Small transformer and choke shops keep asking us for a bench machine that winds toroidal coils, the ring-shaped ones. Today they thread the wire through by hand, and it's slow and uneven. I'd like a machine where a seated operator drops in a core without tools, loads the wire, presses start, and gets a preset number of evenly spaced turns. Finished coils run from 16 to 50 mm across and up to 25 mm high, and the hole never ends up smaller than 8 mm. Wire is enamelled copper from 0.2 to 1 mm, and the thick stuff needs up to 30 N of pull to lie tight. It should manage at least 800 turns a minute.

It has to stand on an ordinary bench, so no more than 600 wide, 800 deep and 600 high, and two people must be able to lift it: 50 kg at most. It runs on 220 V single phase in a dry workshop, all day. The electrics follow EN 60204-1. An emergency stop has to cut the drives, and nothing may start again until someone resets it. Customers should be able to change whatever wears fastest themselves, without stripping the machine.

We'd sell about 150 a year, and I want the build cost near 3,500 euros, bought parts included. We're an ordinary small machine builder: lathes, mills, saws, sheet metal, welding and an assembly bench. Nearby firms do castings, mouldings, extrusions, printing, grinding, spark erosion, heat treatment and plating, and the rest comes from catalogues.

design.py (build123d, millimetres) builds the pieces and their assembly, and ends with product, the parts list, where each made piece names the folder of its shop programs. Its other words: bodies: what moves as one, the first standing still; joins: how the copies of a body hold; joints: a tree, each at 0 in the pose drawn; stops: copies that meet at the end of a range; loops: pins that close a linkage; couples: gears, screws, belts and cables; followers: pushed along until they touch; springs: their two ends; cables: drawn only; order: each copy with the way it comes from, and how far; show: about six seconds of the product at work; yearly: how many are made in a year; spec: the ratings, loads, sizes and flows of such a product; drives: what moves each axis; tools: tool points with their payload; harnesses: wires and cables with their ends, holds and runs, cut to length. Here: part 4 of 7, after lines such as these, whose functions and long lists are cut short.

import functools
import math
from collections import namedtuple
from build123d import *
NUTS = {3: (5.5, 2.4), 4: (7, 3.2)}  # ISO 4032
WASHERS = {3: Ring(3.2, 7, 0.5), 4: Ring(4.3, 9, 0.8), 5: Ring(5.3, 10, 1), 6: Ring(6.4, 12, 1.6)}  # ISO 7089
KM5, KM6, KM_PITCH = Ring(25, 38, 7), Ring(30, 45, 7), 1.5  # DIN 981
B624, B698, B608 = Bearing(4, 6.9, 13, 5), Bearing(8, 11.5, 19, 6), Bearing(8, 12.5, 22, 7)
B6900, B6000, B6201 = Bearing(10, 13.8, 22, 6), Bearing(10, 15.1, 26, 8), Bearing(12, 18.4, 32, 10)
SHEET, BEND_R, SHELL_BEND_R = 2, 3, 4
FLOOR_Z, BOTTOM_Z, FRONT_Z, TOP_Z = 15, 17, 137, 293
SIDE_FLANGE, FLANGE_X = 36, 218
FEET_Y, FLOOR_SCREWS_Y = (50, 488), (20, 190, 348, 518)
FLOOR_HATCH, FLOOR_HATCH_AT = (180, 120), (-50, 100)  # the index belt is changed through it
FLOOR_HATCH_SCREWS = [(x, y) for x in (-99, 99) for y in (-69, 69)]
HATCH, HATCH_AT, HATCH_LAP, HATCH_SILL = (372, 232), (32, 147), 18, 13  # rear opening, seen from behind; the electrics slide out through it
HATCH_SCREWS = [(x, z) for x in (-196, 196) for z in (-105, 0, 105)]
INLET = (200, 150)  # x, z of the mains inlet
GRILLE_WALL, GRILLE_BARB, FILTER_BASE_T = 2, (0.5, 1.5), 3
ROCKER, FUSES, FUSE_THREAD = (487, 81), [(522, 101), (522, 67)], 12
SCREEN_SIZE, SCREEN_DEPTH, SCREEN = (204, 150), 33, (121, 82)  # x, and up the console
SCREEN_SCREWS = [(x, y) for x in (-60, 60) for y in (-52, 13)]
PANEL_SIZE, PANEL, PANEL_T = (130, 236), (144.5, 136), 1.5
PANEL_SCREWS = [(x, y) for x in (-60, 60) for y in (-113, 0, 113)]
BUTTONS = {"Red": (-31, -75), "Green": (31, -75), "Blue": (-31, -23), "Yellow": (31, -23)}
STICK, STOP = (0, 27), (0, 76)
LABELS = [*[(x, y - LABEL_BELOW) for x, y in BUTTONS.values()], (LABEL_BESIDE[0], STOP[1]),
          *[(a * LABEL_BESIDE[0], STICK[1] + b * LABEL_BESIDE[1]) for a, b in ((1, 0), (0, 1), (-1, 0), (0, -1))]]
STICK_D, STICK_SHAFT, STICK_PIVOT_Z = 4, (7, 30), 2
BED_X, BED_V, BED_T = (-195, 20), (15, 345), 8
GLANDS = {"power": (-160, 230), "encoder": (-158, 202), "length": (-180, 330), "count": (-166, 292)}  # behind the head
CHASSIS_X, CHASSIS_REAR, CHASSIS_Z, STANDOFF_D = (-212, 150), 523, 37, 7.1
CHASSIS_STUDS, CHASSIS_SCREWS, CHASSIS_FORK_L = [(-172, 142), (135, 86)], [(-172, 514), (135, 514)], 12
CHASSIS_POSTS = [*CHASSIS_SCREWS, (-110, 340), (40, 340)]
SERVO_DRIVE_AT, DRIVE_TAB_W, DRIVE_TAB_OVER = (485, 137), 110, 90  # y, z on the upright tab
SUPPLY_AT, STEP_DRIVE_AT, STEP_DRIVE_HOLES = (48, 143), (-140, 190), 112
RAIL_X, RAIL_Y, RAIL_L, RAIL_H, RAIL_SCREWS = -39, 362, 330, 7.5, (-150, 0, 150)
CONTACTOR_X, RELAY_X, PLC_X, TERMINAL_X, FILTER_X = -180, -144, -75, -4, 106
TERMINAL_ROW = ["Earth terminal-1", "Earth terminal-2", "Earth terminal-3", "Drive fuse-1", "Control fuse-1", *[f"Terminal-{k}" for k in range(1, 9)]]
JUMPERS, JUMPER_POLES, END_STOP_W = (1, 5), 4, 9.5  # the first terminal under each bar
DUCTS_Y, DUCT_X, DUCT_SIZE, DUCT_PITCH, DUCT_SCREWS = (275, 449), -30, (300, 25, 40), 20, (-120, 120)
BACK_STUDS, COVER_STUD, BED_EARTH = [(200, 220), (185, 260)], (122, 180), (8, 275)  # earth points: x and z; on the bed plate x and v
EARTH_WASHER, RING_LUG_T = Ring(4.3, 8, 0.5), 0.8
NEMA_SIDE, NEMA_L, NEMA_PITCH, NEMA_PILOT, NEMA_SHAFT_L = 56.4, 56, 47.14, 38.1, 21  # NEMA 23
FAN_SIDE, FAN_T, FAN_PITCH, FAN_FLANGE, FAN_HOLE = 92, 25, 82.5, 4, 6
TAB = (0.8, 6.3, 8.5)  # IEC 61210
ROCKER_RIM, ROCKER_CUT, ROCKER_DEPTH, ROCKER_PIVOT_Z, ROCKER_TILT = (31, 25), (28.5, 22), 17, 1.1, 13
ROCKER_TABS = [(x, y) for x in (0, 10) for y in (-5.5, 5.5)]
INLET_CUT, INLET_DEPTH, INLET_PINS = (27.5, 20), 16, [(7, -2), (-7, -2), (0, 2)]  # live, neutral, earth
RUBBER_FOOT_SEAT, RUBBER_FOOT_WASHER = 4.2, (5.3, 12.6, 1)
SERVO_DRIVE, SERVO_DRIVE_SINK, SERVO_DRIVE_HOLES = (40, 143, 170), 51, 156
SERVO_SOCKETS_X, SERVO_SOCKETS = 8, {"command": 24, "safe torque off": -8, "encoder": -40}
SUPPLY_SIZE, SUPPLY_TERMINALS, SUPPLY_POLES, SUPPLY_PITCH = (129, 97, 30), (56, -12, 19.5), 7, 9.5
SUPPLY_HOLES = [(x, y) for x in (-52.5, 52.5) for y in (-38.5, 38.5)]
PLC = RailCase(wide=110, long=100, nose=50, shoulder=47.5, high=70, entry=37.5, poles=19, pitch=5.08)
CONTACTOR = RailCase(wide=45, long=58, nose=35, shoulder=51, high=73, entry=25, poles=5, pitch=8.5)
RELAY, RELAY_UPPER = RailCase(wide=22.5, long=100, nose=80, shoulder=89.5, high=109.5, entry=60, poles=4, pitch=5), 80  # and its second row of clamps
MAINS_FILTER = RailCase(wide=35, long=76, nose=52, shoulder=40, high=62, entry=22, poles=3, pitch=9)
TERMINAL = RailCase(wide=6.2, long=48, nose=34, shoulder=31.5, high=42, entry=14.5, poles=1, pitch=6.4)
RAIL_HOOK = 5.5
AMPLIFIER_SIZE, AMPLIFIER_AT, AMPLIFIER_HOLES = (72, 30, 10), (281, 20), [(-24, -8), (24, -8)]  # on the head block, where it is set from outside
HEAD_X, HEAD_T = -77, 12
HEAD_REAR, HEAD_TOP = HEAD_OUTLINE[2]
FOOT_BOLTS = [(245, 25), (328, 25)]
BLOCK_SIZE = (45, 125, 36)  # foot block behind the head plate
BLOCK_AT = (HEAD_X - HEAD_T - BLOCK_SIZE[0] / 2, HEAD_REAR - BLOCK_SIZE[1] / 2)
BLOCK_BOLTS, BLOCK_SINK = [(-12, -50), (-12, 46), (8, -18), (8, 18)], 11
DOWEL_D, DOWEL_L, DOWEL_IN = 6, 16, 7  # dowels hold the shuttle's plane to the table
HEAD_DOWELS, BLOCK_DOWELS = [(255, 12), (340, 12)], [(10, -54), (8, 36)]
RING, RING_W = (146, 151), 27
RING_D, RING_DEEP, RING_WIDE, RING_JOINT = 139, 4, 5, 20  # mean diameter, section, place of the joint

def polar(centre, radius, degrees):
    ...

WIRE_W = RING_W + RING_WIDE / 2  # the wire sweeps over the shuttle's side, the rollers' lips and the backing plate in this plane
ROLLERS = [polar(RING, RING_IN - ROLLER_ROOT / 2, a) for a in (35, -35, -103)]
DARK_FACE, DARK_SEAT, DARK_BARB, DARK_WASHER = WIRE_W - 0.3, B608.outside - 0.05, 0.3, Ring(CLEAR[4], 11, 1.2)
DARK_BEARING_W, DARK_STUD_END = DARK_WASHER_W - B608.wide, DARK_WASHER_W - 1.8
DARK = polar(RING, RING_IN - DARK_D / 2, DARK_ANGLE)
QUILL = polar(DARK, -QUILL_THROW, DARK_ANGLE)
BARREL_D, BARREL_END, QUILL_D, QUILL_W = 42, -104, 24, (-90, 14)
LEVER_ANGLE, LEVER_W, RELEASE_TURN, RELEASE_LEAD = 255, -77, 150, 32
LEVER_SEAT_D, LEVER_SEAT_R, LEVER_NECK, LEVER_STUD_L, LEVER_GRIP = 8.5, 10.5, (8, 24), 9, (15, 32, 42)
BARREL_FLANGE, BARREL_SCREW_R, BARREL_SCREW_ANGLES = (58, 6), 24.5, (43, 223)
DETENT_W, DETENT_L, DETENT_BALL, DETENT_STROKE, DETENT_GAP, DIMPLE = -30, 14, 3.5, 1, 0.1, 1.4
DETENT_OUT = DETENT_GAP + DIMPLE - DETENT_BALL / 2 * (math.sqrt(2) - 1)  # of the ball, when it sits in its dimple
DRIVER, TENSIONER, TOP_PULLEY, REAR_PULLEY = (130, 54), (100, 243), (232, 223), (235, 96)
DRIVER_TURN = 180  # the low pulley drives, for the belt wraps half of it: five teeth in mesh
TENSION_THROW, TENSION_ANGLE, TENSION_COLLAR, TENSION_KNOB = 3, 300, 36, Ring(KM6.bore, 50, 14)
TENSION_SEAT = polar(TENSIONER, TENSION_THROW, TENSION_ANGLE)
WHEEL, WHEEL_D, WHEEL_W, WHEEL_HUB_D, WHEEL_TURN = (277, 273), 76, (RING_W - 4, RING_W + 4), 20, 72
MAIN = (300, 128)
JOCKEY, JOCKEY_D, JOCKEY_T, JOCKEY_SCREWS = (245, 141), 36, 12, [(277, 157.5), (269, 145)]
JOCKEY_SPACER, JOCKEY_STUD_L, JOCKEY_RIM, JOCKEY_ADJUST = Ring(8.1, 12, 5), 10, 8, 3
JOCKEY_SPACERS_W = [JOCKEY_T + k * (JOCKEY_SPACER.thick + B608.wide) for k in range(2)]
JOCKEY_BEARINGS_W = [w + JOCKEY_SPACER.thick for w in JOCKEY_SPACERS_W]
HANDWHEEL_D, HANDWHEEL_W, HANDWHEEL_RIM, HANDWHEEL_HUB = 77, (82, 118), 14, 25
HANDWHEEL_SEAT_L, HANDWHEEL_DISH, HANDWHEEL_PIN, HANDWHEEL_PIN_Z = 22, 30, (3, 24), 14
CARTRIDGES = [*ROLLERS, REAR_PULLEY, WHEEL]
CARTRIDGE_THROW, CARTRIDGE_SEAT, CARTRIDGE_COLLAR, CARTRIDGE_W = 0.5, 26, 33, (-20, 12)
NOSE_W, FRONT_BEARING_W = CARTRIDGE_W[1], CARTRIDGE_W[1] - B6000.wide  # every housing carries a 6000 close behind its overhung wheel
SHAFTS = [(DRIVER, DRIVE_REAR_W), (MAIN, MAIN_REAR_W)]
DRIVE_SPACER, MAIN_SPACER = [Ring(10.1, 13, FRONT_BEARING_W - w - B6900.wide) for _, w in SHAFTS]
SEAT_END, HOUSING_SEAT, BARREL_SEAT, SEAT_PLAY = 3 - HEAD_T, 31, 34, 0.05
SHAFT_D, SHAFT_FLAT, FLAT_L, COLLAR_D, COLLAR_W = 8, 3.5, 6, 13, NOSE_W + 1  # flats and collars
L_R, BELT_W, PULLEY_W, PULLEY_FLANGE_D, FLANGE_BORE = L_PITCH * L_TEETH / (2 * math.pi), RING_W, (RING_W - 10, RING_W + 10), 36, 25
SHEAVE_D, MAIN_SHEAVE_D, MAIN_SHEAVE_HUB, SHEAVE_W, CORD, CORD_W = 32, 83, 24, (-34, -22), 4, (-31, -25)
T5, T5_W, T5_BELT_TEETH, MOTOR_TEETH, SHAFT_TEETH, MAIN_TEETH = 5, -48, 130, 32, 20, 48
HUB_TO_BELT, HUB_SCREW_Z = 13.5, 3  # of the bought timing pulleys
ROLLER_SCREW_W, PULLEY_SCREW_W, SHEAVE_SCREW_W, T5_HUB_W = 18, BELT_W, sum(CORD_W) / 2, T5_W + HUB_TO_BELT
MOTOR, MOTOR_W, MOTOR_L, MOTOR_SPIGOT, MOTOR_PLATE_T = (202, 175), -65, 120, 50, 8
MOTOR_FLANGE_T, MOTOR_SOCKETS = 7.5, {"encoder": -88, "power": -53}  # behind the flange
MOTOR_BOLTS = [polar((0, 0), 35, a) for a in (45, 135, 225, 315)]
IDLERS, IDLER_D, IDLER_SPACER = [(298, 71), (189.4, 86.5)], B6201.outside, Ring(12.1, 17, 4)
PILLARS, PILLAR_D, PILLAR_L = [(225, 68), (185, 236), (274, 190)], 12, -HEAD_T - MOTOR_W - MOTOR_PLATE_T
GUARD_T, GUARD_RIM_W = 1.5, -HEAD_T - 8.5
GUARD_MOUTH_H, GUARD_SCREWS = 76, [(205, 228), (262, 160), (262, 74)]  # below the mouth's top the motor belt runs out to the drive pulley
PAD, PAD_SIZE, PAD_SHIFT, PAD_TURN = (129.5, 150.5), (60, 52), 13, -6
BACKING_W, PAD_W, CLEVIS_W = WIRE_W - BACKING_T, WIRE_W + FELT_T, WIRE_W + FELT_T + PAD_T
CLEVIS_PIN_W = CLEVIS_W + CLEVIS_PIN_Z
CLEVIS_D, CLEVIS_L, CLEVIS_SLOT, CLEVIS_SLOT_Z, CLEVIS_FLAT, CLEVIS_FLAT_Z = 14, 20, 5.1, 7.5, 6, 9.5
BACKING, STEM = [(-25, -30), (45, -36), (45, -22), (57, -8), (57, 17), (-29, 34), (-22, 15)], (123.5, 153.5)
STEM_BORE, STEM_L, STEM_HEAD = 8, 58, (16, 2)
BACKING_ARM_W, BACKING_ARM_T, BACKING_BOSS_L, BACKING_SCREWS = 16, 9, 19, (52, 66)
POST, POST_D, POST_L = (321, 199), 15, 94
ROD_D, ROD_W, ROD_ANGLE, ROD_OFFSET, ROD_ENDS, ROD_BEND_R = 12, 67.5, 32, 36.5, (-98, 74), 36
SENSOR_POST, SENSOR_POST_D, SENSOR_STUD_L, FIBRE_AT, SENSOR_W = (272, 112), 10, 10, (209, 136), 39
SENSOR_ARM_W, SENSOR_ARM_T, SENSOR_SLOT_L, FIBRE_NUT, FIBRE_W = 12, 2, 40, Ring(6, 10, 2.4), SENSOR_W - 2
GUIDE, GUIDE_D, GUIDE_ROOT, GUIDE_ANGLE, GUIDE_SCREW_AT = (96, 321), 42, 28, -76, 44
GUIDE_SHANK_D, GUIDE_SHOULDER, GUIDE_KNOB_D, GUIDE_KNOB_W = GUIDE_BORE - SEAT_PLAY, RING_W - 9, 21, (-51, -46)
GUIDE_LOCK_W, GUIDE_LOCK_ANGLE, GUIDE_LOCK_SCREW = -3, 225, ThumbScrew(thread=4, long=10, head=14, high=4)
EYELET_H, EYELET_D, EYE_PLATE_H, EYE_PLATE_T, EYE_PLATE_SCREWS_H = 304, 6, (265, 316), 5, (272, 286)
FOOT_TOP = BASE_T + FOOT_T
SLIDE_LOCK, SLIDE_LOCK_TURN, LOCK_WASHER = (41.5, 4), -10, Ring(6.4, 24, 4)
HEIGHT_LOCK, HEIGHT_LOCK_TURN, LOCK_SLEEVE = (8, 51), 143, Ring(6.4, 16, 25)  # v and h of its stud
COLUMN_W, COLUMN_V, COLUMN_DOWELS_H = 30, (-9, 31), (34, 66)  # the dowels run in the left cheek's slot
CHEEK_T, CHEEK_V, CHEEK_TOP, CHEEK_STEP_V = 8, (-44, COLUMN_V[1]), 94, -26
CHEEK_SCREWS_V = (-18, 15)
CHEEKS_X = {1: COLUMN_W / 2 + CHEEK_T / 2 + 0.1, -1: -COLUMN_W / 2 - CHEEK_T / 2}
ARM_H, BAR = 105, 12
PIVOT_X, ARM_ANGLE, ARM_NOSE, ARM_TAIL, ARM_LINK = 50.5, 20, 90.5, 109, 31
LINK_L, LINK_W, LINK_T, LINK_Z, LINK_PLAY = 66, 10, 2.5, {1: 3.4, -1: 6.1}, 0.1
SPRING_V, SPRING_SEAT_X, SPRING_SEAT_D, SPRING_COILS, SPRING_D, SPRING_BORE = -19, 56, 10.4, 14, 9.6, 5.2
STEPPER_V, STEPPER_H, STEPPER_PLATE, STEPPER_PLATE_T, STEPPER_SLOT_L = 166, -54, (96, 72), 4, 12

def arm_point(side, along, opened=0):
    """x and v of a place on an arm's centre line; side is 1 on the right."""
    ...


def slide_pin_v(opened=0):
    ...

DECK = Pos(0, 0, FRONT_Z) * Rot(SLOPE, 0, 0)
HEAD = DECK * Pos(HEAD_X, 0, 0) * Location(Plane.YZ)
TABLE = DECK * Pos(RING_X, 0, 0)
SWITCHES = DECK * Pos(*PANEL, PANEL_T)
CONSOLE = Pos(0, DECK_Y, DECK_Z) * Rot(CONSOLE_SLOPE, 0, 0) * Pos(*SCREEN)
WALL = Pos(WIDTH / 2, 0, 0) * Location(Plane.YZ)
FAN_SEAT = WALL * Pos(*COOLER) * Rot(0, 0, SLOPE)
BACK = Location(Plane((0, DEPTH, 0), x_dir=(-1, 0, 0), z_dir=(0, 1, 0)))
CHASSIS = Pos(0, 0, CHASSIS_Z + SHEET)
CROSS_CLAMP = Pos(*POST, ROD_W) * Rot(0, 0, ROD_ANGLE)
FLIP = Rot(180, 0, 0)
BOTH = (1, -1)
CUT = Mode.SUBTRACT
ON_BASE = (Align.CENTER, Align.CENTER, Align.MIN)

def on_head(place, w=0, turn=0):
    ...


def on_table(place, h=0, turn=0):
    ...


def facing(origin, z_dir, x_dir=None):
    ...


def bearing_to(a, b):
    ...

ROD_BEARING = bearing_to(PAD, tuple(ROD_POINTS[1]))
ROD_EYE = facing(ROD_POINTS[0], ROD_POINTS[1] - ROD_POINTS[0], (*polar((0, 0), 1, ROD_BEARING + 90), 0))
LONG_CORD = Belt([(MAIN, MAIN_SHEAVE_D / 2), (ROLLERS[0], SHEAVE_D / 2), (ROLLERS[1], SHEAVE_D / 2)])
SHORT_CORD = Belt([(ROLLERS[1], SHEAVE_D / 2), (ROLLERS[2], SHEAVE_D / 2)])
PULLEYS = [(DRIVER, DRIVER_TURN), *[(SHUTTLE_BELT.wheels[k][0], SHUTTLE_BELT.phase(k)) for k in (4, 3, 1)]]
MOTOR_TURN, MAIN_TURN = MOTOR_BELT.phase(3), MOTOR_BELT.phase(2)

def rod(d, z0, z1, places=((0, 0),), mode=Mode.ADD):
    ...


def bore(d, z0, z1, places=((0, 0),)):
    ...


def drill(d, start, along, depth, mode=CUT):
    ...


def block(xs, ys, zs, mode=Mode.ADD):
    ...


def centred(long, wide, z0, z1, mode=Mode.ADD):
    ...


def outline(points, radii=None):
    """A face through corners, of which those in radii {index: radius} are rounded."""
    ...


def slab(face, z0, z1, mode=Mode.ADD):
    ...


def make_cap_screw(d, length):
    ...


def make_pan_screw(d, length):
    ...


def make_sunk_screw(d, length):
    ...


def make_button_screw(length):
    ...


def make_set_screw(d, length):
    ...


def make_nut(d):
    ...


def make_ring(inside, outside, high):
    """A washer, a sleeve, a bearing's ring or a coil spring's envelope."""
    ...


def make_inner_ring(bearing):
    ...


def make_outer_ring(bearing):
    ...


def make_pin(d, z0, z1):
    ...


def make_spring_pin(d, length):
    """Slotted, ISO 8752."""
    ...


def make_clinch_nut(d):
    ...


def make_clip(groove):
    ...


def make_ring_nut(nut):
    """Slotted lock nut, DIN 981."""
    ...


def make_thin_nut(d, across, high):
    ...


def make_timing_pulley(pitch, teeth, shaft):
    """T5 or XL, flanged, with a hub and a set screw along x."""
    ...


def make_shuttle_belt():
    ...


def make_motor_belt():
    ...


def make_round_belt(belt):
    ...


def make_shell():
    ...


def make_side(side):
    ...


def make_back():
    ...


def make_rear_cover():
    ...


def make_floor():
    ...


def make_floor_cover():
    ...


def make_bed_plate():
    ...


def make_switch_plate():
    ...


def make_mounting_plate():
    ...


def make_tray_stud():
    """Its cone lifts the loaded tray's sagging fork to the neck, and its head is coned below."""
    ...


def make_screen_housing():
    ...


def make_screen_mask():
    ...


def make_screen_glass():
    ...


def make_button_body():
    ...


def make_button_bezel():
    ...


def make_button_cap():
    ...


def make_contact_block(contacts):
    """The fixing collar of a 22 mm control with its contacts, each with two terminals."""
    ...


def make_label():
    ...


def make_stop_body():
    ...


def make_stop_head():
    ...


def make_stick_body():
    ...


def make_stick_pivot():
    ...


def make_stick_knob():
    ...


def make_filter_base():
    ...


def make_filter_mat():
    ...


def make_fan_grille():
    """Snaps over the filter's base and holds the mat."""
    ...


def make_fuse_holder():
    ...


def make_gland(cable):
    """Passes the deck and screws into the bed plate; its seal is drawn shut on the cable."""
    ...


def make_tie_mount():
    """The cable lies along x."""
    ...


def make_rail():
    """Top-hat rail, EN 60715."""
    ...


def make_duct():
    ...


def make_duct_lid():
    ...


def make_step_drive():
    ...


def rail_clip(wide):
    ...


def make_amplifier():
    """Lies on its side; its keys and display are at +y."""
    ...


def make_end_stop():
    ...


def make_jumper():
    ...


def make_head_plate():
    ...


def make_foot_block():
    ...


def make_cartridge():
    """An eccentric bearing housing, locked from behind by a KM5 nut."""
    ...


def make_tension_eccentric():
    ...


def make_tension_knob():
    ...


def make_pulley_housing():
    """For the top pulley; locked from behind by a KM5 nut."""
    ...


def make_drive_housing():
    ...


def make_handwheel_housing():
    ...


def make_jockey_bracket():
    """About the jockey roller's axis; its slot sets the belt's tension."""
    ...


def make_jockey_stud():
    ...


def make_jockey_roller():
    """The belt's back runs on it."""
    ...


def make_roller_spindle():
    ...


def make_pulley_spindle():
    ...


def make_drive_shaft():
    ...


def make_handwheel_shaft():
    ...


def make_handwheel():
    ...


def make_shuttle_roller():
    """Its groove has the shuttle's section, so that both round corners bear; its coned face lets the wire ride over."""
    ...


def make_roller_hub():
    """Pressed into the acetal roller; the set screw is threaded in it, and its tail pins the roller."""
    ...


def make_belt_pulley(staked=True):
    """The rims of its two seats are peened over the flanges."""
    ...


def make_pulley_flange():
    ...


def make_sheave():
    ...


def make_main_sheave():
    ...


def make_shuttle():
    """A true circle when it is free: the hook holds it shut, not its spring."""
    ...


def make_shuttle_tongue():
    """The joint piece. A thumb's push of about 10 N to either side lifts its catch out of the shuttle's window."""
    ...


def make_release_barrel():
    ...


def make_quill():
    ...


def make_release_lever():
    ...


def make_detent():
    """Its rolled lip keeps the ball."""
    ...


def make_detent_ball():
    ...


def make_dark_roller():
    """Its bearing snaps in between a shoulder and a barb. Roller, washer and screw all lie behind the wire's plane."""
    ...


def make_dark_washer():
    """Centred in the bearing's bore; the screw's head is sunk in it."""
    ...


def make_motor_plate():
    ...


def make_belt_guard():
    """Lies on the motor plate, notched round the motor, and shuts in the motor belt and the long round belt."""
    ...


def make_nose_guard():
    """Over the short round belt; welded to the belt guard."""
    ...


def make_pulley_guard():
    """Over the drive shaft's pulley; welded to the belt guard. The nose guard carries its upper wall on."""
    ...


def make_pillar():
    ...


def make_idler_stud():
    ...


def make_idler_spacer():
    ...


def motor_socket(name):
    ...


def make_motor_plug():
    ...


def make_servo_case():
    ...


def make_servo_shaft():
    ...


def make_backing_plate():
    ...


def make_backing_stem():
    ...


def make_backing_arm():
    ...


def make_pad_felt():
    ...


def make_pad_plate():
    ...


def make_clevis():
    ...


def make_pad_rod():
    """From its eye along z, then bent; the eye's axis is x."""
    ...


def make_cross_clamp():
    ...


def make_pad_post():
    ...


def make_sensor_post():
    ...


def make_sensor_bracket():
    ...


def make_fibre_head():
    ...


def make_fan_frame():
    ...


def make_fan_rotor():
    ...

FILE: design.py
def make_mains_switch():
    (long, wide), end = ROCKER_CUT, ROCKER_CUT[0] / 2
    with BuildPart() as p:
        with BuildSketch():
            RectangleRounded(*ROCKER_RIM, 1)
        extrude(amount=2 * ROCKER_PIVOT_Z)
        chamfer(p.edges().group_by(Axis.Z)[-1], 0.5)
        centred(long - 0.3, wide - 0.3, -ROCKER_DEPTH, 0)
        with BuildSketch(Plane.XZ):  # snap wedges
            Polygon((end - 0.2, -SHEET), (end + 0.1, -SHEET), (end + 0.6, -SHEET - 1), (end - 0.2, -11), align=None)
            mirror(about=Plane.YZ)
        extrude(amount=5, both=True)
        centred(long - 2.3, wide - 1.7, -8, 2 * ROCKER_PIVOT_Z, CUT)
        drill(1.3, (0, 0.4 - wide / 2, ROCKER_PIVOT_Z), (0, 1, 0), wide - 0.8)
        with Locations(*[(*q, -ROCKER_DEPTH - TAB[2]) for q in ROCKER_TABS]):
            Box(*TAB, align=ON_BASE)
    return p.part


def make_mains_rocker():
    """About its pivot, midway between on and off."""
    r, wide = ROCKER_CUT[0] / 2 - 1.3, ROCKER_CUT[1]
    top = 1.4 + r * math.tan(math.radians(ROCKER_TILT))
    with BuildPart() as p:
        with BuildSketch(Plane.XZ):
            Circle(r)
            Polygon((0, 1.4), (-r, top), (-r, -4), (r, -4), (r, top), align=None, mode=Mode.INTERSECT)
        extrude(amount=wide / 2 - 1, both=True)
        Cylinder(0.6, wide - 0.9, rotation=(90, 0, 0))
    return p.part


def make_mains_inlet():
    """IEC 60320 C14, snap-in."""
    half, side = [(12.3, -8.3), (12.3, 3.3), (7.3, 8.3)], INLET_CUT[0] / 2
    with BuildPart() as p:
        with BuildSketch():
            RectangleRounded(31, 24, 2)
        extrude(amount=3)
        with BuildSketch():
            RectangleRounded(INLET_CUT[0] - 0.4, INLET_CUT[1] - 0.4, 2.3)
        extrude(amount=-INLET_DEPTH)
        slab(outline(half + [(-x, y) for x, y in half[::-1]]), -13.5, 3, CUT)
        with Locations(*[(*q, -INLET_DEPTH) for q in INLET_PINS]):
            Box(2, 4, INLET_DEPTH + 1.5, align=ON_BASE)
            with Locations(FLIP):
                Box(*TAB, align=ON_BASE)
        with BuildSketch(Plane.XZ):  # snaps
            Polygon((side - 0.5, -SHEET - 0.1), (side + 1, -SHEET - 0.1), (side - 0.5, -SHEET - 7), align=None)
            mirror(about=Plane.YZ)
        extrude(amount=4, both=True)
    return p.part


@functools.cache
def make_foot_washer():
    """Moulded into the rubber foot."""
    hole, washer, t = RUBBER_FOOT_WASHER
    with BuildPart() as p:
        rod(washer, -RUBBER_FOOT_SEAT, t - RUBBER_FOOT_SEAT)
        Hole(hole / 2)
    return p.part


@functools.cache
def make_rubber_foot():
    hole, washer, t = RUBBER_FOOT_WASHER
    with BuildPart() as p:
        revolve(Plane.XZ * outline([(hole / 2, 0), (15, 0), (12.5, -FLOOR_Z), (hole / 2, -FLOOR_Z)], {2: 1.5}))
        bore(11, -FLOOR_Z, -RUBBER_FOOT_SEAT)
        bore(washer, -RUBBER_FOOT_SEAT, t - RUBBER_FOOT_SEAT)
    return p.part


def make_servo_drive_sink():
    wide, high, _ = SERVO_DRIVE
    with BuildPart() as p:
        centred(wide, SERVO_DRIVE_HOLES + 12, 0, 3)
        centred(wide, high, 0, SERVO_DRIVE_SINK)
        with GridLocations(5, 0, 7, 1):
            centred(3, high, 5, SERVO_DRIVE_SINK - 4, CUT)
        bore(5, 0, 3, [(0, s * SERVO_DRIVE_HOLES / 2) for s in BOTH])
    return p.part


def make_servo_drive():
    wide, high, deep = SERVO_DRIVE
    with BuildPart() as p:
        centred(wide, high, SERVO_DRIVE_SINK, deep - 2)
        fillet(p.edges().filter_by(Axis.Y).group_by(Axis.Z)[-1], 4)
        with GridLocations(5, high, 6, 2):
            centred(2, 4, 80, 140, CUT)  # vents
        block((-16, 16), (48, 66), (deep - 2, deep))  # display and keys
        with Locations(*[(SERVO_SOCKETS_X, y, deep - 2) for y in SERVO_SOCKETS.values()]):
            Box(10, 26, 8, mode=CUT)
        block((-14, -2), (-56, 33), (deep - 7, deep), CUT)  # mains and motor terminals
    return p.part


def make_power_supply():
    long, wide, high = SUPPLY_SIZE
    x, y, z = SUPPLY_TERMINALS
    with BuildPart() as p:
        centred(long, wide, 0, 1.5)
        rod(6, 0, 4, SUPPLY_HOLES)
        block((-long / 2, 2 * x - long / 2), (-wide / 2, wide / 2), (0, high))
        with Locations((x - 1, y)):
            centred(15, SUPPLY_POLES * SUPPLY_PITCH, 0, z - 2.5)
            with GridLocations(0, SUPPLY_PITCH, 1, SUPPLY_POLES + 1):
                centred(15, 1.5, 0, high - 5)
        with Locations((x, y)), GridLocations(0, SUPPLY_PITCH, 1, SUPPLY_POLES):
            rod(6.6, 0, z)
            centred(5.7, 1, z - 0.8, z, CUT)
        with Locations((x - long / 2, 0)), GridLocations(8, 8, 12, 10):
            bore(5, high - 1, high)  # vents
        bore(3, 0, 4, SUPPLY_HOLES)
    return p.part


@functools.cache
def make_rail_unit(case, rail=0):
    """Snaps on a top-hat rail whose face is at z = rail; a row of screw clamps lies in each shoulder."""
    with BuildPart() as p, Locations((0, 0, rail)):
        centred(case.wide, case.long, -RAIL_HOOK, case.shoulder)
        centred(case.wide, case.nose, case.shoulder, case.high)
        rail_clip(case.wide)
        with GridLocations(case.pitch, case.long, case.poles, 2):
            centred(3, 12, case.entry - 1.5, case.entry + 1.5, CUT)
        with GridLocations(case.pitch, (case.long + case.nose) / 2, case.poles, 2):
            bore(0.7 * case.pitch, case.shoulder - 3, case.shoulder)
    return p.part


def make_safety_relay():
    case = make_rail_unit(RELAY)
    with BuildPart() as p:
        add(case)
        with GridLocations(RELAY.pitch, RELAY.long, RELAY.poles, 2):
            centred(3, 12, RELAY_UPPER - 1.5, RELAY_UPPER + 1.5, CUT)
    return p.part


@functools.cache
def make_terminal():
    case = make_rail_unit(TERMINAL)
    with BuildPart() as p:
        add(case)
        bore(2, TERMINAL.high - 14.5, TERMINAL.high)  # socket for a jumper bar
    return p.part


@functools.cache
def make_fuse_terminal():
    """Its lever carries a 5 x 20 fuse."""
    case = make_rail_unit(TERMINAL)
    with BuildPart() as p:
        add(case)
        lever = [(y, TERMINAL.high + z) for y, z in ((-16, 0), (16, 0), (16, 12), (12, 16), (-21, 16), (-21, 13), (-16, 12))]
        extrude(Plane.YZ * outline(lever), TERMINAL.wide / 2 - 0.2, both=True)
    return p.part


# ---------------------------------------------------------------- patterns that follow from the units
FEET = [(s * FLANGE_X, y) for s in (1, -1) for y in FEET_Y]
FLOOR_SCREWS = [(s * FLANGE_X, y) for s in (1, -1) for y in FLOOR_SCREWS_Y]
FAN_SCREWS = [(a * FAN_PITCH / 2, b * FAN_PITCH / 2) for a in (-1, 1) for b in (-1, 1)]
STEPPER_SCREWS = [(a * NEMA_PITCH / 2, b * NEMA_PITCH / 2) for a in (-1, 1) for b in (-1, 1)]
SUPPLY_SCREWS = [(SUPPLY_AT[0] - y, SUPPLY_AT[1] + x) for x, y in SUPPLY_HOLES]
STEP_DRIVE_SCREWS = [(STEP_DRIVE_AT[0] + s * STEP_DRIVE_HOLES / 2, STEP_DRIVE_AT[1]) for s in (-1, 1)]
DUCT_HOLES = [(DUCT_X + x, y) for x in DUCT_SCREWS for y in DUCTS_Y]
CHASSIS_NUTS = [*STEP_DRIVE_SCREWS, *[(RAIL_X + x, RAIL_Y) for x in RAIL_SCREWS], *DUCT_HOLES]
FLOOR_COVER_HOLES = [(FLOOR_HATCH_AT[0] + x, FLOOR_HATCH_AT[1] + y) for x, y in FLOOR_HATCH_SCREWS]
CHEEK_SCREWS = [(x, v) for x in CHEEKS_X.values() for v in CHEEK_SCREWS_V]
CONTROLS = [*BUTTONS.values(), STICK, STOP]
SPINDLES = [*ROLLERS, TOP_PULLEY, REAR_PULLEY, WHEEL, TENSIONER]
LINK_PINS = [*[arm_point(s, -ARM_LINK) for s in BOTH], (0, slide_pin_v())]
ROCKER_SEAT = WALL * Pos(*ROCKER) * Rot(0, 0, 90)
FAN_PLACE = FAN_SEAT * Pos(0, 0, -SHEET - FAN_T) * Rot(0, 0, 90)
SERVO_DRIVE_SEAT = Pos(CHASSIS_X[0] + SHEET, *SERVO_DRIVE_AT) * Location(Plane.YZ)
STEPPER = on_table((0, STEPPER_V), STEPPER_H, 180)
EYE_PLATE = DECK * Pos(0, HEAD_REAR + EYE_PLATE_T, 0) * Rot(90, 0, 0)
DETENT = on_head(QUILL, DETENT_W) * facing((0, QUILL_D / 2 + DETENT_GAP, 0), (0, -1, 0))
SLIDE_LEVER = on_table(SLIDE_LOCK, FOOT_TOP + LOCK_WASHER.thick, SLIDE_LOCK_TURN)
HEIGHT_LEVER = TABLE * facing((-COLUMN_W / 2 - CHEEK_T - LOCK_SLEEVE.thick, *HEIGHT_LOCK), (-1, 0, 0), (0, *polar((0, 0), 1, HEIGHT_LOCK_TURN)))
GUIDE_LOCK = on_head(GUIDE, GUIDE_LOCK_W, GUIDE_ANGLE + GUIDE_LOCK_ANGLE) * facing((GUIDE_SHANK_D / 2, 0, 0), (1, 0, 0))
SUPPLY = CHASSIS * Pos(*SUPPLY_AT) * Rot(0, 0, 90)
AMPLIFIER = on_head(AMPLIFIER_AT, -HEAD_T - BLOCK_SIZE[0] - AMPLIFIER_SIZE[2])
EARTHS = [BACK * Pos(-x, z, inside) * FLIP for (x, z), inside in zip([*BACK_STUDS, COVER_STUD], (-SHEET, -SHEET, 0))]
EARTH_LUGS, RING_LUG_Z = (2, 2, 1), EARTH_WASHER.thick + NUTS[4][1]
BED_EARTH_SEAT = DECK * Pos(*BED_EARTH, -SHEET - BED_T) * FLIP
TIE_MOUNTS = {  # what each sticks to, and its place
    "fibres": ("Shell", DECK * Pos(-99, 163) * Rot(0, 0, 10)),
    "controls": ("Shell", DECK * Pos(185, 310, -SHEET) * Rot(0, 0, 90) * FLIP),
    "deck": ("Shell", DECK * Pos(125, 310, -SHEET) * Rot(0, 0, 60) * FLIP),
    "console": ("Shell", CONSOLE * Pos(-180, -55, -SHEET) * Rot(0, 0, 90) * FLIP),
    "wall": ("Right side", WALL * Pos(420, 225, -SHEET) * Rot(0, 0, 20) * FLIP),
    "fan": ("Right side", WALL * Pos(400, 115, -SHEET) * FLIP),
    "bed": ("Bed plate", DECK * Pos(0, 325, -SHEET - BED_T) * Rot(0, 0, 50) * FLIP),
    "stepper": ("Bed plate", DECK * Pos(5, 240, -SHEET - BED_T) * FLIP),
    "tray": ("Mounting plate", CHASSIS * Pos(139, 325) * Rot(0, 0, 90)),
    **{name: ("Head plate", on_head(q, -HEAD_T, 90) * FLIP) for name, q in (("upper", (340, 228)), ("lower", (340, 68)))},
}


def radial(frame, radius, z=0):
    """The place of a screw that points at the frame's axis from its +x side."""
    return frame * facing((radius, 0, z), (1, 0, 0))


def terminal_x(name):
    return TERMINAL_X + TERMINAL_ROW.index(name) * TERMINAL.pitch


def terminal_place(name):
    return CHASSIS * Pos(terminal_x(name), RAIL_Y, RAIL_H)


def link_place(side):
    pin, end = (0, slide_pin_v()), arm_point(side, -ARM_LINK)
    return on_table(pin, ARM_H + LINK_Z[side], bearing_to(pin, end))


def spring_place(side, x):
    return TABLE * facing((side * x, SPRING_V, ARM_H + BAR / 2), (side, 0, 0))


if __name__ == "__main__":
    assembly = Compound(children=[
        Pos() * make_shell(),  # Shell-1
        Pos() * make_side(1),  # Right side-1
        Pos() * make_side(-1),  # Left side-1
        BACK * make_back(),  # Back-1
        BACK * Pos(*HATCH_AT) * make_rear_cover(),  # Rear cover-1
        *[BACK * Pos(*HATCH_AT) * Pos(x, z, -SHEET) * FLIP * make_clinch_nut(4) for x, z in HATCH_SCREWS],  # Rear nut
        *[BACK * Pos(*HATCH_AT) * Pos(x, z, SHEET) * make_pan_screw(4, 8) for x, z in HATCH_SCREWS],  # Rear screw
        Pos(0, 0, FLOOR_Z) * make_floor(),  # Floor-1
        *[Pos(*q, BOTTOM_Z + SHEET) * make_clinch_nut(4) for q in FLOOR_SCREWS],  # Floor nut
        *[Pos(*q, FLOOR_Z) * FLIP * make_pan_screw(4, 8) for q in FLOOR_SCREWS],  # Floor screw
        Pos(*FLOOR_HATCH_AT, FLOOR_Z - SHEET) * make_floor_cover(),  # Floor cover-1
        *[Pos(*q, BOTTOM_Z) * make_clinch_nut(4) for q in FLOOR_COVER_HOLES],  # Floor cover nut
        *[Pos(*q, FLOOR_Z - SHEET) * FLIP * make_pan_screw(4, 8) for q in FLOOR_COVER_HOLES],  # Floor cover screw
        *[Pos(*q, BOTTOM_Z + SHEET) * make_clinch_nut(5) for q in FEET],  # Foot nut
        *[Pos(*q, FLOOR_Z) * make_rubber_foot() for q in FEET],  # Rubber foot
        *[Pos(*q, FLOOR_Z) * make_foot_washer() for q in FEET],  # Foot washer
        *[Pos(*q, FLOOR_Z - RUBBER_FOOT_SEAT) * FLIP * make_pan_screw(5, 12) for q in FEET],  # Foot screw
        DECK * Pos(0, 0, -SHEET - BED_T) * make_bed_plate(),  # Bed plate-1
        DECK * Pos(*GLANDS["power"]) * make_gland(7),  # Motor gland-1
        *[DECK * Pos(*q) * make_gland(4) for name, q in GLANDS.items() if name != "power"],  # Cable gland
        *[place * make_tie_mount() for _, place in TIE_MOUNTS.values()],  # Tie mount

        SWITCHES * make_switch_plate(),  # Switch plate-1
        *[SWITCHES * Pos(*q, -PANEL_T - SHEET) * FLIP * make_clinch_nut(4) for q in PANEL_SCREWS],  # Switch plate nut
        *[SWITCHES * Pos(*q) * make_pan_screw(4, 8) for q in PANEL_SCREWS],  # Switch plate screw
        *[SWITCHES * Pos(*q) * make_label() for q in LABELS],  # Label
        *[SWITCHES * Pos(*q) * make_button_body() for q in BUTTONS.values()],  # Button body
        *[SWITCHES * Pos(*q) * make_button_bezel() for q in BUTTONS.values()],  # Button bezel
        SWITCHES * Pos(*BUTTONS["Red"]) * make_button_cap(),  # Red button-1
        SWITCHES * Pos(*BUTTONS["Green"]) * make_button_cap(),  # Green button-1
        SWITCHES * Pos(*BUTTONS["Blue"]) * make_button_cap(),  # Blue button-1
        SWITCHES * Pos(*BUTTONS["Yellow"]) * make_button_cap(),  # Yellow button-1
        SWITCHES * Pos(*STICK) * make_stick_body(),  # Jog switch-1
        SWITCHES * Pos(*STICK, STICK_PIVOT_Z) * make_stick_pivot(),  # Jog pivot-1
        SWITCHES * Pos(*STICK, STICK_PIVOT_Z) * make_pin(STICK_D, *STICK_SHAFT),  # Jog stick-1
        SWITCHES * Pos(*STICK, STICK_PIVOT_Z) * make_stick_knob(),  # Jog knob-1
        SWITCHES * Pos(*STOP) * make_stop_body(),  # Emergency stop body-1
        SWITCHES * Pos(*STOP) * make_stop_head(),  # Emergency stop head-1
        SWITCHES * Pos(*BUTTONS["Red"], -PANEL_T) * make_contact_block(2),  # Break contact block-1
        *[SWITCHES * Pos(*q, -PANEL_T) * make_contact_block(2) for colour, q in BUTTONS.items() if colour != "Red"],  # Contact block
        SWITCHES * Pos(*STICK, -PANEL_T) * make_contact_block(4),  # Jog contacts-1
        SWITCHES * Pos(*STOP, -PANEL_T) * make_contact_block(2),  # Stop contacts-1
        CONSOLE * make_screen_housing(),  # Touch panel-1
        CONSOLE * Pos(0, 0, SCREEN_DEPTH - 1) * make_screen_mask(),  # Touch panel foil-1
        CONSOLE * Pos(0, 0, SCREEN_DEPTH - 1) * make_screen_glass(),  # Touch panel screen-1
        *[CONSOLE * Pos(*q, -SHEET) * FLIP * make_pan_screw(4, 8) for q in SCREEN_SCREWS],  # Touch panel screw
        FAN_SEAT * make_filter_base(),  # Filter base-1
        FAN_SEAT * make_filter_mat(),  # Filter mat-1
        FAN_SEAT * make_fan_grille(),  # Fan grille-1
        FAN_PLACE * make_fan_frame(),  # Fan frame-1
        FAN_PLACE * make_fan_rotor(),  # Fan rotor-1
        *[FAN_SEAT * Pos(*q, FILTER_BASE_T) * make_pan_screw(5.5, 13) for q in FAN_SCREWS],  # Fan screw
        ROCKER_SEAT * make_mains_switch(),  # Mains switch-1
        ROCKER_SEAT * Pos(0, 0, ROCKER_PIVOT_Z) * Rot(0, ROCKER_TILT, 0) * make_mains_rocker(),  # Mains rocker-1
        *[WALL * Pos(*q) * make_fuse_holder() for q in FUSES],  # Fuse holder
        *[WALL * Pos(*q, -SHEET) * FLIP * make_thin_nut(FUSE_THREAD, 15, 3) for q in FUSES],  # Fuse holder nut
        BACK * Pos(-INLET[0], INLET[1]) * make_mains_inlet(),  # Mains inlet-1

        *[Pos(*q, FLOOR_Z) * make_ring(4, STANDOFF_D, CHASSIS_Z - FLOOR_Z) for q in CHASSIS_POSTS],  # Floor standoff
        *[Pos(*q, BOTTOM_Z) * make_tray_stud() for q in CHASSIS_STUDS],  # Tray stud
        *[Pos(*q, FLOOR_Z) * FLIP * make_pan_screw(4, 8) for q in CHASSIS_STUDS],  # Tray stud screw
        CHASSIS * make_mounting_plate(),  # Mounting plate-1
        *[CHASSIS * Pos(*q, -SHEET) * FLIP * make_clinch_nut(4) for q in CHASSIS_NUTS],  # Mounting plate nut
        *[SERVO_DRIVE_SEAT * Pos(0, s * SERVO_DRIVE_HOLES / 2, -SHEET) * FLIP * make_clinch_nut(4) for s in BOTH],  # Tab nut
        *[CHASSIS * Pos(*q) * make_pan_screw(4, 8) for q in CHASSIS_SCREWS],  # Mounting plate screw
        SERVO_DRIVE_SEAT * make_servo_drive_sink(),  # Servo drive sink-1
        SERVO_DRIVE_SEAT * make_servo_drive(),  # Servo drive-1
        *[SERVO_DRIVE_SEAT * Pos(0, s * SERVO_DRIVE_HOLES / 2, 3) * make_cap_screw(4, 8) for s in BOTH],  # Servo drive screw
        SUPPLY * make_power_supply(),  # Power supply-1
        *[CHASSIS * Pos(*q, -SHEET) * FLIP * make_pan_screw(3, 5) for q in SUPPLY_SCREWS],  # Power supply screw
        CHASSIS * Pos(*STEP_DRIVE_AT) * make_step_drive(),  # Stepper drive-1
        *[CHASSIS * Pos(*q, 3) * make_pan_screw(4, 8) for q in STEP_DRIVE_SCREWS],  # Stepper drive screw
        CHASSIS * Pos(RAIL_X, RAIL_Y) * make_rail(),  # Mounting rail-1
        *[CHASSIS * Pos(RAIL_X + x, RAIL_Y, 1) * make_pan_screw(4, 6) for x in RAIL_SCREWS],  # Rail screw
        CHASSIS * Pos(PLC_X, RAIL_Y, RAIL_H) * make_rail_unit(PLC),  # PLC-1
        CHASSIS * Pos(RELAY_X, RAIL_Y, RAIL_H) * make_safety_relay(),  # Safety relay-1
        CHASSIS * Pos(CONTACTOR_X, RAIL_Y, RAIL_H - RAIL_HOOK) * make_rail_unit(CONTACTOR, RAIL_HOOK),  # Contactor-1
        CHASSIS * Pos(FILTER_X, RAIL_Y, RAIL_H) * make_rail_unit(MAINS_FILTER),  # Mains filter-1
        *[terminal_place(n) * make_terminal() for n in TERMINAL_ROW if n.startswith("Earth")],  # Earth terminal
        terminal_place("Drive fuse-1") * make_fuse_terminal(),  # Drive fuse-1
        terminal_place("Control fuse-1") * make_fuse_terminal(),  # Control fuse-1
        *[terminal_place(n) * make_terminal() for n in TERMINAL_ROW if n.startswith("Terminal")],  # Terminal
        *[terminal_place(f"Terminal-{k}") * Pos(0, 0, TERMINAL.high) * make_jumper() for k in JUMPERS],  # Jumper bar
        *[terminal_place(TERMINAL_ROW[k]) * Pos(s * (TERMINAL.pitch + END_STOP_W) / 2, 0) * make_end_stop() for k, s in ((0, -1), (-1, 1))],  # End stop
        *[CHASSIS * Pos(DUCT_X, y) * make_duct() for y in DUCTS_Y],  # Duct
        *[CHASSIS * Pos(*q, 1.5) * make_pan_screw(4, 6) for q in DUCT_HOLES],  # Duct screw
        *[CHASSIS * Pos(DUCT_X, y, DUCT_SIZE[2]) * make_duct_lid() for y in DUCTS_Y],  # Duct lid
        *[seat * Pos(0, 0, -SHEET) * FLIP * make_pan_screw(4, 12) for seat in EARTHS],  # Earth stud
        *[seat * make_ring(*EARTH_WASHER) for seat in [*EARTHS, BED_EARTH_SEAT]],  # Earth washer
        *[seat * Pos(0, 0, EARTH_WASHER.thick) * make_nut(4) for seat in EARTHS],  # Earth nut
        *[seat * Pos(0, 0, RING_LUG_Z + lugs * RING_LUG_T) * make_nut(4) for seat, lugs in zip(EARTHS, EARTH_LUGS)],  # Earth lug nut
        BED_EARTH_SEAT * Pos(0, 0, EARTH_WASHER.thick + RING_LUG_T) * make_pan_screw(4, 8),  # Bed earth screw-1

        HEAD * make_head_plate(),  # Head plate-1
        DECK * Pos(*BLOCK_AT) * make_foot_block(),  # Head block-1
        AMPLIFIER * make_amplifier(),  # Fibre amplifier-1
        *[AMPLIFIER * Pos(*q) * FLIP * make_pan_screw(3, 16) for q in AMPLIFIER_HOLES],  # Amplifier screw
        *[on_head(q, DOWEL_IN - HEAD_T - DOWEL_L) * make_pin(DOWEL_D, 0, DOWEL_L) for q in HEAD_DOWELS],  # Head dowel
        *[DECK * Pos(*BLOCK_AT) * Pos(*q, DOWEL_IN - DOWEL_L) * make_pin(DOWEL_D, 0, DOWEL_L) for q in BLOCK_DOWELS],  # Block dowel
        *[on_head(q) * make_cap_screw(8, 30) for q in FOOT_BOLTS],  # Head bolt
        *[DECK * Pos(*BLOCK_AT) * Pos(*q, BLOCK_SIZE[2] - BLOCK_SINK) * make_cap_screw(8, 35) for q in BLOCK_BOLTS],  # Block bolt
        *[on_head(polar(q, CARTRIDGE_THROW, 180)) * make_cartridge() for q in CARTRIDGES],  # Cartridge
        *[on_head(polar(q, CARTRIDGE_THROW, 180), -HEAD_T) * FLIP * make_ring_nut(KM5) for q in CARTRIDGES],  # Cartridge nut
        on_head(TOP_PULLEY) * make_pulley_housing(),  # Pulley housing-1
        on_head(TOP_PULLEY, -HEAD_T) * FLIP * make_ring_nut(KM5),  # Cartridge nut-6
        on_head(TENSION_SEAT, 0, TENSION_ANGLE) * make_tension_eccentric(),  # Tension eccentric-1
        on_head(TENSION_SEAT, -HEAD_T) * FLIP * make_tension_knob(),  # Tension knob-1
        *[on_head(q, FRONT_BEARING_W) * make_outer_ring(B6000) for q in (*SPINDLES, DRIVER, MAIN)],  # Front bearing outer
        *[on_head(q, FRONT_BEARING_W) * make_inner_ring(B6000) for q in (*SPINDLES, DRIVER, MAIN)],  # Front bearing inner

        *[on_head(q, CARTRIDGE_W[0]) * make_outer_ring(B698) for q in SPINDLES],  # Spindle bearing outer
        *[on_head(q, CARTRIDGE_W[0]) * make_inner_ring(B698) for q in SPINDLES],  # Spindle bearing inner
        *[on_head(q, CARTRIDGE_W[0]) * FLIP * make_clip(6) for q in SPINDLES],  # Spindle clip
        *[on_head(q) * make_roller_spindle() for q in ROLLERS],  # Roller spindle
        *[on_head(q) * make_shuttle_roller() for q in ROLLERS],  # Shuttle roller
        *[on_head(q) * make_roller_hub() for q in ROLLERS],  # Roller hub
        *[radial(on_head(q), SHAFT_FLAT + 10, ROLLER_SCREW_W) * make_set_screw(4, 10) for q in ROLLERS],  # Roller set screw
        *[on_head(q) * make_sheave() for q in ROLLERS],  # Roller sheave
        *[radial(on_head(q), SHAFT_FLAT + 8, SHEAVE_SCREW_W) * make_set_screw(3, 8) for q in ROLLERS],  # Sheave set screw
        *[on_head(q, 0, turn) * make_pulley_spindle() for q, turn in PULLEYS[1:]],  # Pulley spindle
        *[on_head(q, 0, turn) * make_belt_pulley() for q, turn in PULLEYS],  # Belt pulley
        *[on_head(q, w) * make_pulley_flange() for q, _ in PULLEYS for w in (PULLEY_W[1], PULLEY_W[0] - 1)],  # Pulley flange
        *[radial(on_head(q, 0, turn), SHAFT_FLAT + 8, PULLEY_SCREW_W) * make_set_screw(3, 8) for q, turn in PULLEYS],  # Pulley set screw
        on_head(DRIVER) * make_drive_housing(),  # Drive housing-1
        on_head(MAIN) * make_handwheel_housing(),  # Handwheel housing-1
        *[on_head(q, -HEAD_T) * FLIP * make_ring_nut(KM6) for q in (DRIVER, MAIN)],  # Housing nut
        on_head(JOCKEY) * make_jockey_bracket(),  # Jockey bracket-1
        *[on_head(q, JOCKEY_T) * make_ring(*WASHERS[6]) for q in JOCKEY_SCREWS],  # Jockey washer
        *[on_head(q, JOCKEY_T + WASHERS[6].thick) * make_cap_screw(6, 25) for q in JOCKEY_SCREWS],  # Jockey screw
        on_head(JOCKEY, JOCKEY_T) * make_jockey_stud(),  # Jockey stud-1
        *[on_head(JOCKEY, w) * make_ring(*JOCKEY_SPACER) for w in JOCKEY_SPACERS_W],  # Jockey spacer
        on_head(JOCKEY) * make_jockey_roller(),  # Jockey roller-1
        *[on_head(JOCKEY, w) * make_inner_ring(B608) for w in JOCKEY_BEARINGS_W],  # Jockey bearing inner
        *[on_head(JOCKEY, w) * make_outer_ring(B608) for w in JOCKEY_BEARINGS_W],  # Jockey bearing outer
        *[on_head(q, w) * make_outer_ring(B6900) for q, w in SHAFTS],  # Shaft bearing outer
        *[on_head(q, w) * make_inner_ring(B6900) for q, w in SHAFTS],  # Shaft bearing inner
        *[on_head(q, w) * FLIP * make_clip(8) for q, w in SHAFTS],  # Shaft clip
        on_head(DRIVER, FRONT_BEARING_W) * FLIP * make_ring(*DRIVE_SPACER),  # Drive spacer-1
        on_head(MAIN, FRONT_BEARING_W) * FLIP * make_ring(*MAIN_SPACER),  # Handwheel spacer-1
        on_head(DRIVER, 0, DRIVER_TURN) * make_drive_shaft(),  # Drive shaft-1
        on_head(MAIN, 0, MAIN_TURN) * make_handwheel_shaft(),  # Handwheel shaft-1
        on_head(MAIN, HANDWHEEL_W[0], MAIN_TURN) * make_handwheel(),  # Handwheel-1
        radial(on_head(MAIN, HANDWHEEL_W[0] + HANDWHEEL_PIN_Z, MAIN_TURN), HANDWHEEL_PIN[1] / 2) * make_spring_pin(*HANDWHEEL_PIN),  # Handwheel pin-1
        on_head(MAIN, 0, MAIN_TURN) * make_main_sheave(),  # Main sheave-1
        radial(on_head(MAIN, CORD_W[1], MAIN_TURN), SHAFT_FLAT + 8) * make_set_screw(3, 8),  # Sheave set screw-4
        on_head(DRIVER, T5_HUB_W, DRIVER_TURN) * FLIP * make_timing_pulley(T5, SHAFT_TEETH, 8),  # Shaft pulley-1
        on_head(MAIN, T5_HUB_W, MAIN_TURN) * FLIP * make_timing_pulley(T5, MAIN_TEETH, 8),  # Handwheel pulley-1
        *[radial(on_head(q, T5_HUB_W - HUB_SCREW_Z, turn), SHAFT_FLAT + 6) * make_set_screw(4, 6) for q, turn in ((DRIVER, DRIVER_TURN), (MAIN, MAIN_TURN))],  # Shaft pulley screw
        on_head((0, 0), CORD_W[0]) * make_round_belt(LONG_CORD),  # Long round belt-1
        on_head((0, 0), CORD_W[1]) * make_round_belt(SHORT_CORD),  # Short round belt-1
        on_head((0, 0), T5_W) * make_motor_belt(),  # Motor belt-1
        on_head((0, 0), BELT_W) * make_shuttle_belt(),  # Shuttle belt-1
        on_head(RING, RING_W, RING_JOINT) * make_shuttle(),  # Shuttle-1
        on_head(RING, RING_W, RING_JOINT) * make_shuttle_tongue(),  # Shuttle tongue-1
        *[on_head(q, -HEAD_T - PILLAR_L) * make_pillar() for q in PILLARS],  # Pillar
        *[on_head(q) * make_sunk_screw(5, 20) for q in PILLARS],  # Pillar screw
        on_head((0, 0), MOTOR_W) * make_motor_plate(),  # Motor plate-1
        *[on_head(q, MOTOR_W) * FLIP * make_cap_screw(5, 16) for q in PILLARS],  # Motor plate screw
        on_head(MOTOR, MOTOR_W) * make_servo_case(),  # Servo motor case-1
        on_head(MOTOR, MOTOR_W, MOTOR_TURN) * make_servo_shaft(),  # Servo motor shaft-1
        on_head(MOTOR, MOTOR_W) * motor_socket("power") * make_motor_plug(),  # Power plug-1
        on_head(MOTOR, MOTOR_W) * motor_socket("encoder") * make_motor_plug(),  # Encoder plug-1
        *[on_head(MOTOR, MOTOR_W - MOTOR_FLANGE_T) * Pos(*q) * FLIP * make_cap_screw(5, 16) for q in MOTOR_BOLTS],  # Servo motor screw
        on_head(MOTOR, T5_HUB_W, MOTOR_TURN) * FLIP * make_timing_pulley(T5, MOTOR_TEETH, 14),  # Motor pulley-1
        radial(on_head(MOTOR, T5_HUB_W - HUB_SCREW_Z, MOTOR_TURN), 13) * make_set_screw(4, 4),  # Motor pulley screw-1
        *[on_head(q, MOTOR_W + MOTOR_PLATE_T) * make_idler_stud() for q in IDLERS],  # Idler stud
        *[on_head(q, MOTOR_W + MOTOR_PLATE_T) * make_idler_spacer() for q in IDLERS],  # Idler spacer
        *[on_head(q, T5_W - B6201.wide / 2) * make_inner_ring(B6201) for q in IDLERS],  # Idler bearing inner
        *[on_head(q, T5_W - B6201.wide / 2) * make_outer_ring(B6201) for q in IDLERS],  # Idler bearing outer
        *[on_head(q, MOTOR_W) * FLIP * make_ring(*WASHERS[6]) for q in IDLERS],  # Idler washer
        *[on_head(q, MOTOR_W - WASHERS[6].thick) * FLIP * make_cap_screw(6, 20) for q in IDLERS],  # Idler screw
        HEAD * make_belt_guard(),  # Belt guard-1
        on_head(ROLLERS[2], 0, bearing_to(ROLLERS[2], ROLLERS[1])) * make_nose_guard(),  # Nose guard-1
        on_head(DRIVER) * make_pulley_guard(),  # Pulley guard-1
        *[on_head(q, MOTOR_W - GUARD_T) * FLIP * make_pan_screw(4, 8) for q in GUARD_SCREWS],  # Guard screw
        on_head(QUILL) * make_release_barrel(),  # Release barrel-1
        *[on_head(polar(QUILL, BARREL_SCREW_R, a)) * make_button_screw(16) for a in BARREL_SCREW_ANGLES],  # Barrel screw
        on_head(QUILL) * make_quill(),  # Quill-1
        radial(on_head(QUILL, LEVER_W, LEVER_ANGLE), LEVER_SEAT_R) * make_release_lever(),  # Release lever-1
        DETENT * make_detent(),  # Detent-1
        DETENT * Pos(0, 0, DETENT_OUT - DETENT_STROKE) * make_detent_ball(),  # Detent ball-1
        on_head(DARK) * make_dark_roller(),  # Release roller-1
        on_head(DARK, DARK_BEARING_W) * make_outer_ring(B608),  # Release bearing outer-1
        on_head(DARK, DARK_BEARING_W) * make_inner_ring(B608),  # Release bearing inner-1
        on_head(DARK) * make_dark_washer(),  # Release washer-1
        on_head(DARK, DARK_FACE) * make_sunk_screw(4, 12),  # Release screw-1

        on_head(PAD, BACKING_W) * make_backing_plate(),  # Backing plate-1
        on_head(STEM, BACKING_W) * make_backing_stem(),  # Backing stem-1
        on_head(STEM, -HEAD_T) * make_backing_arm(),  # Backing arm-1
        *[on_head(polar(STEM, s, 0), -HEAD_T - BACKING_ARM_T) * FLIP * make_sunk_screw(4, 20) for s in BACKING_SCREWS],  # Backing arm screw
        radial(on_head(STEM, -HEAD_T - BACKING_ARM_T / 2, 180), (STEM_BORE - SEAT_PLAY) / 2 + 6) * make_cap_screw(4, 6),  # Stem screw-1
        on_head(PAD, WIRE_W, PAD_TURN) * make_pad_felt(),  # Pad felt-1
        on_head(PAD, PAD_W, PAD_TURN) * make_pad_plate(),  # Pad plate-1
        on_head(PAD, PAD_W) * FLIP * make_sunk_screw(3, 8),  # Pad screw-1
        on_head(PAD, CLEVIS_W, ROD_BEARING) * make_clevis(),  # Clevis-1
        radial(on_head(PAD, CLEVIS_PIN_W, ROD_BEARING + 90), CLEVIS_FLAT) * make_pan_screw(3, 12),  # Clevis screw-1
        HEAD * ROD_EYE * make_pad_rod(),  # Pad rod-1
        HEAD * CROSS_CLAMP * make_cross_clamp(),  # Cross clamp-1
        HEAD * CROSS_CLAMP * facing((0, ROD_OFFSET + ROD_D / 2 + 16, 0), (0, 1, 0)) * make_cap_screw(5, 16),  # Cross clamp screw-1
        radial(HEAD * CROSS_CLAMP, (POST_D - 0.05) / 2 + 16) * make_cap_screw(5, 16),  # Cross clamp screw-2
        on_head(POST) * make_pad_post(),  # Pad post-1
        on_head(POST, -HEAD_T) * FLIP * make_cap_screw(8, 25),  # Pad post screw-1
        on_head(SENSOR_POST) * make_sensor_post(),  # Sensor post-1
        on_head(SENSOR_POST, SENSOR_W, bearing_to(SENSOR_POST, FIBRE_AT)) * make_sensor_bracket(),  # Sensor bracket-1
        on_head(SENSOR_POST, SENSOR_W + SENSOR_ARM_T) * make_cap_screw(5, 10),  # Sensor bracket screw-1
        on_head(FIBRE_AT, FIBRE_W) * make_fibre_head(),  # Fibre head-1
        *[on_head(FIBRE_AT, SENSOR_W + w) * make_thin_nut(*FIBRE_NUT) for w in (-FIBRE_NUT.thick, SENSOR_ARM_T)],  # Fibre nut
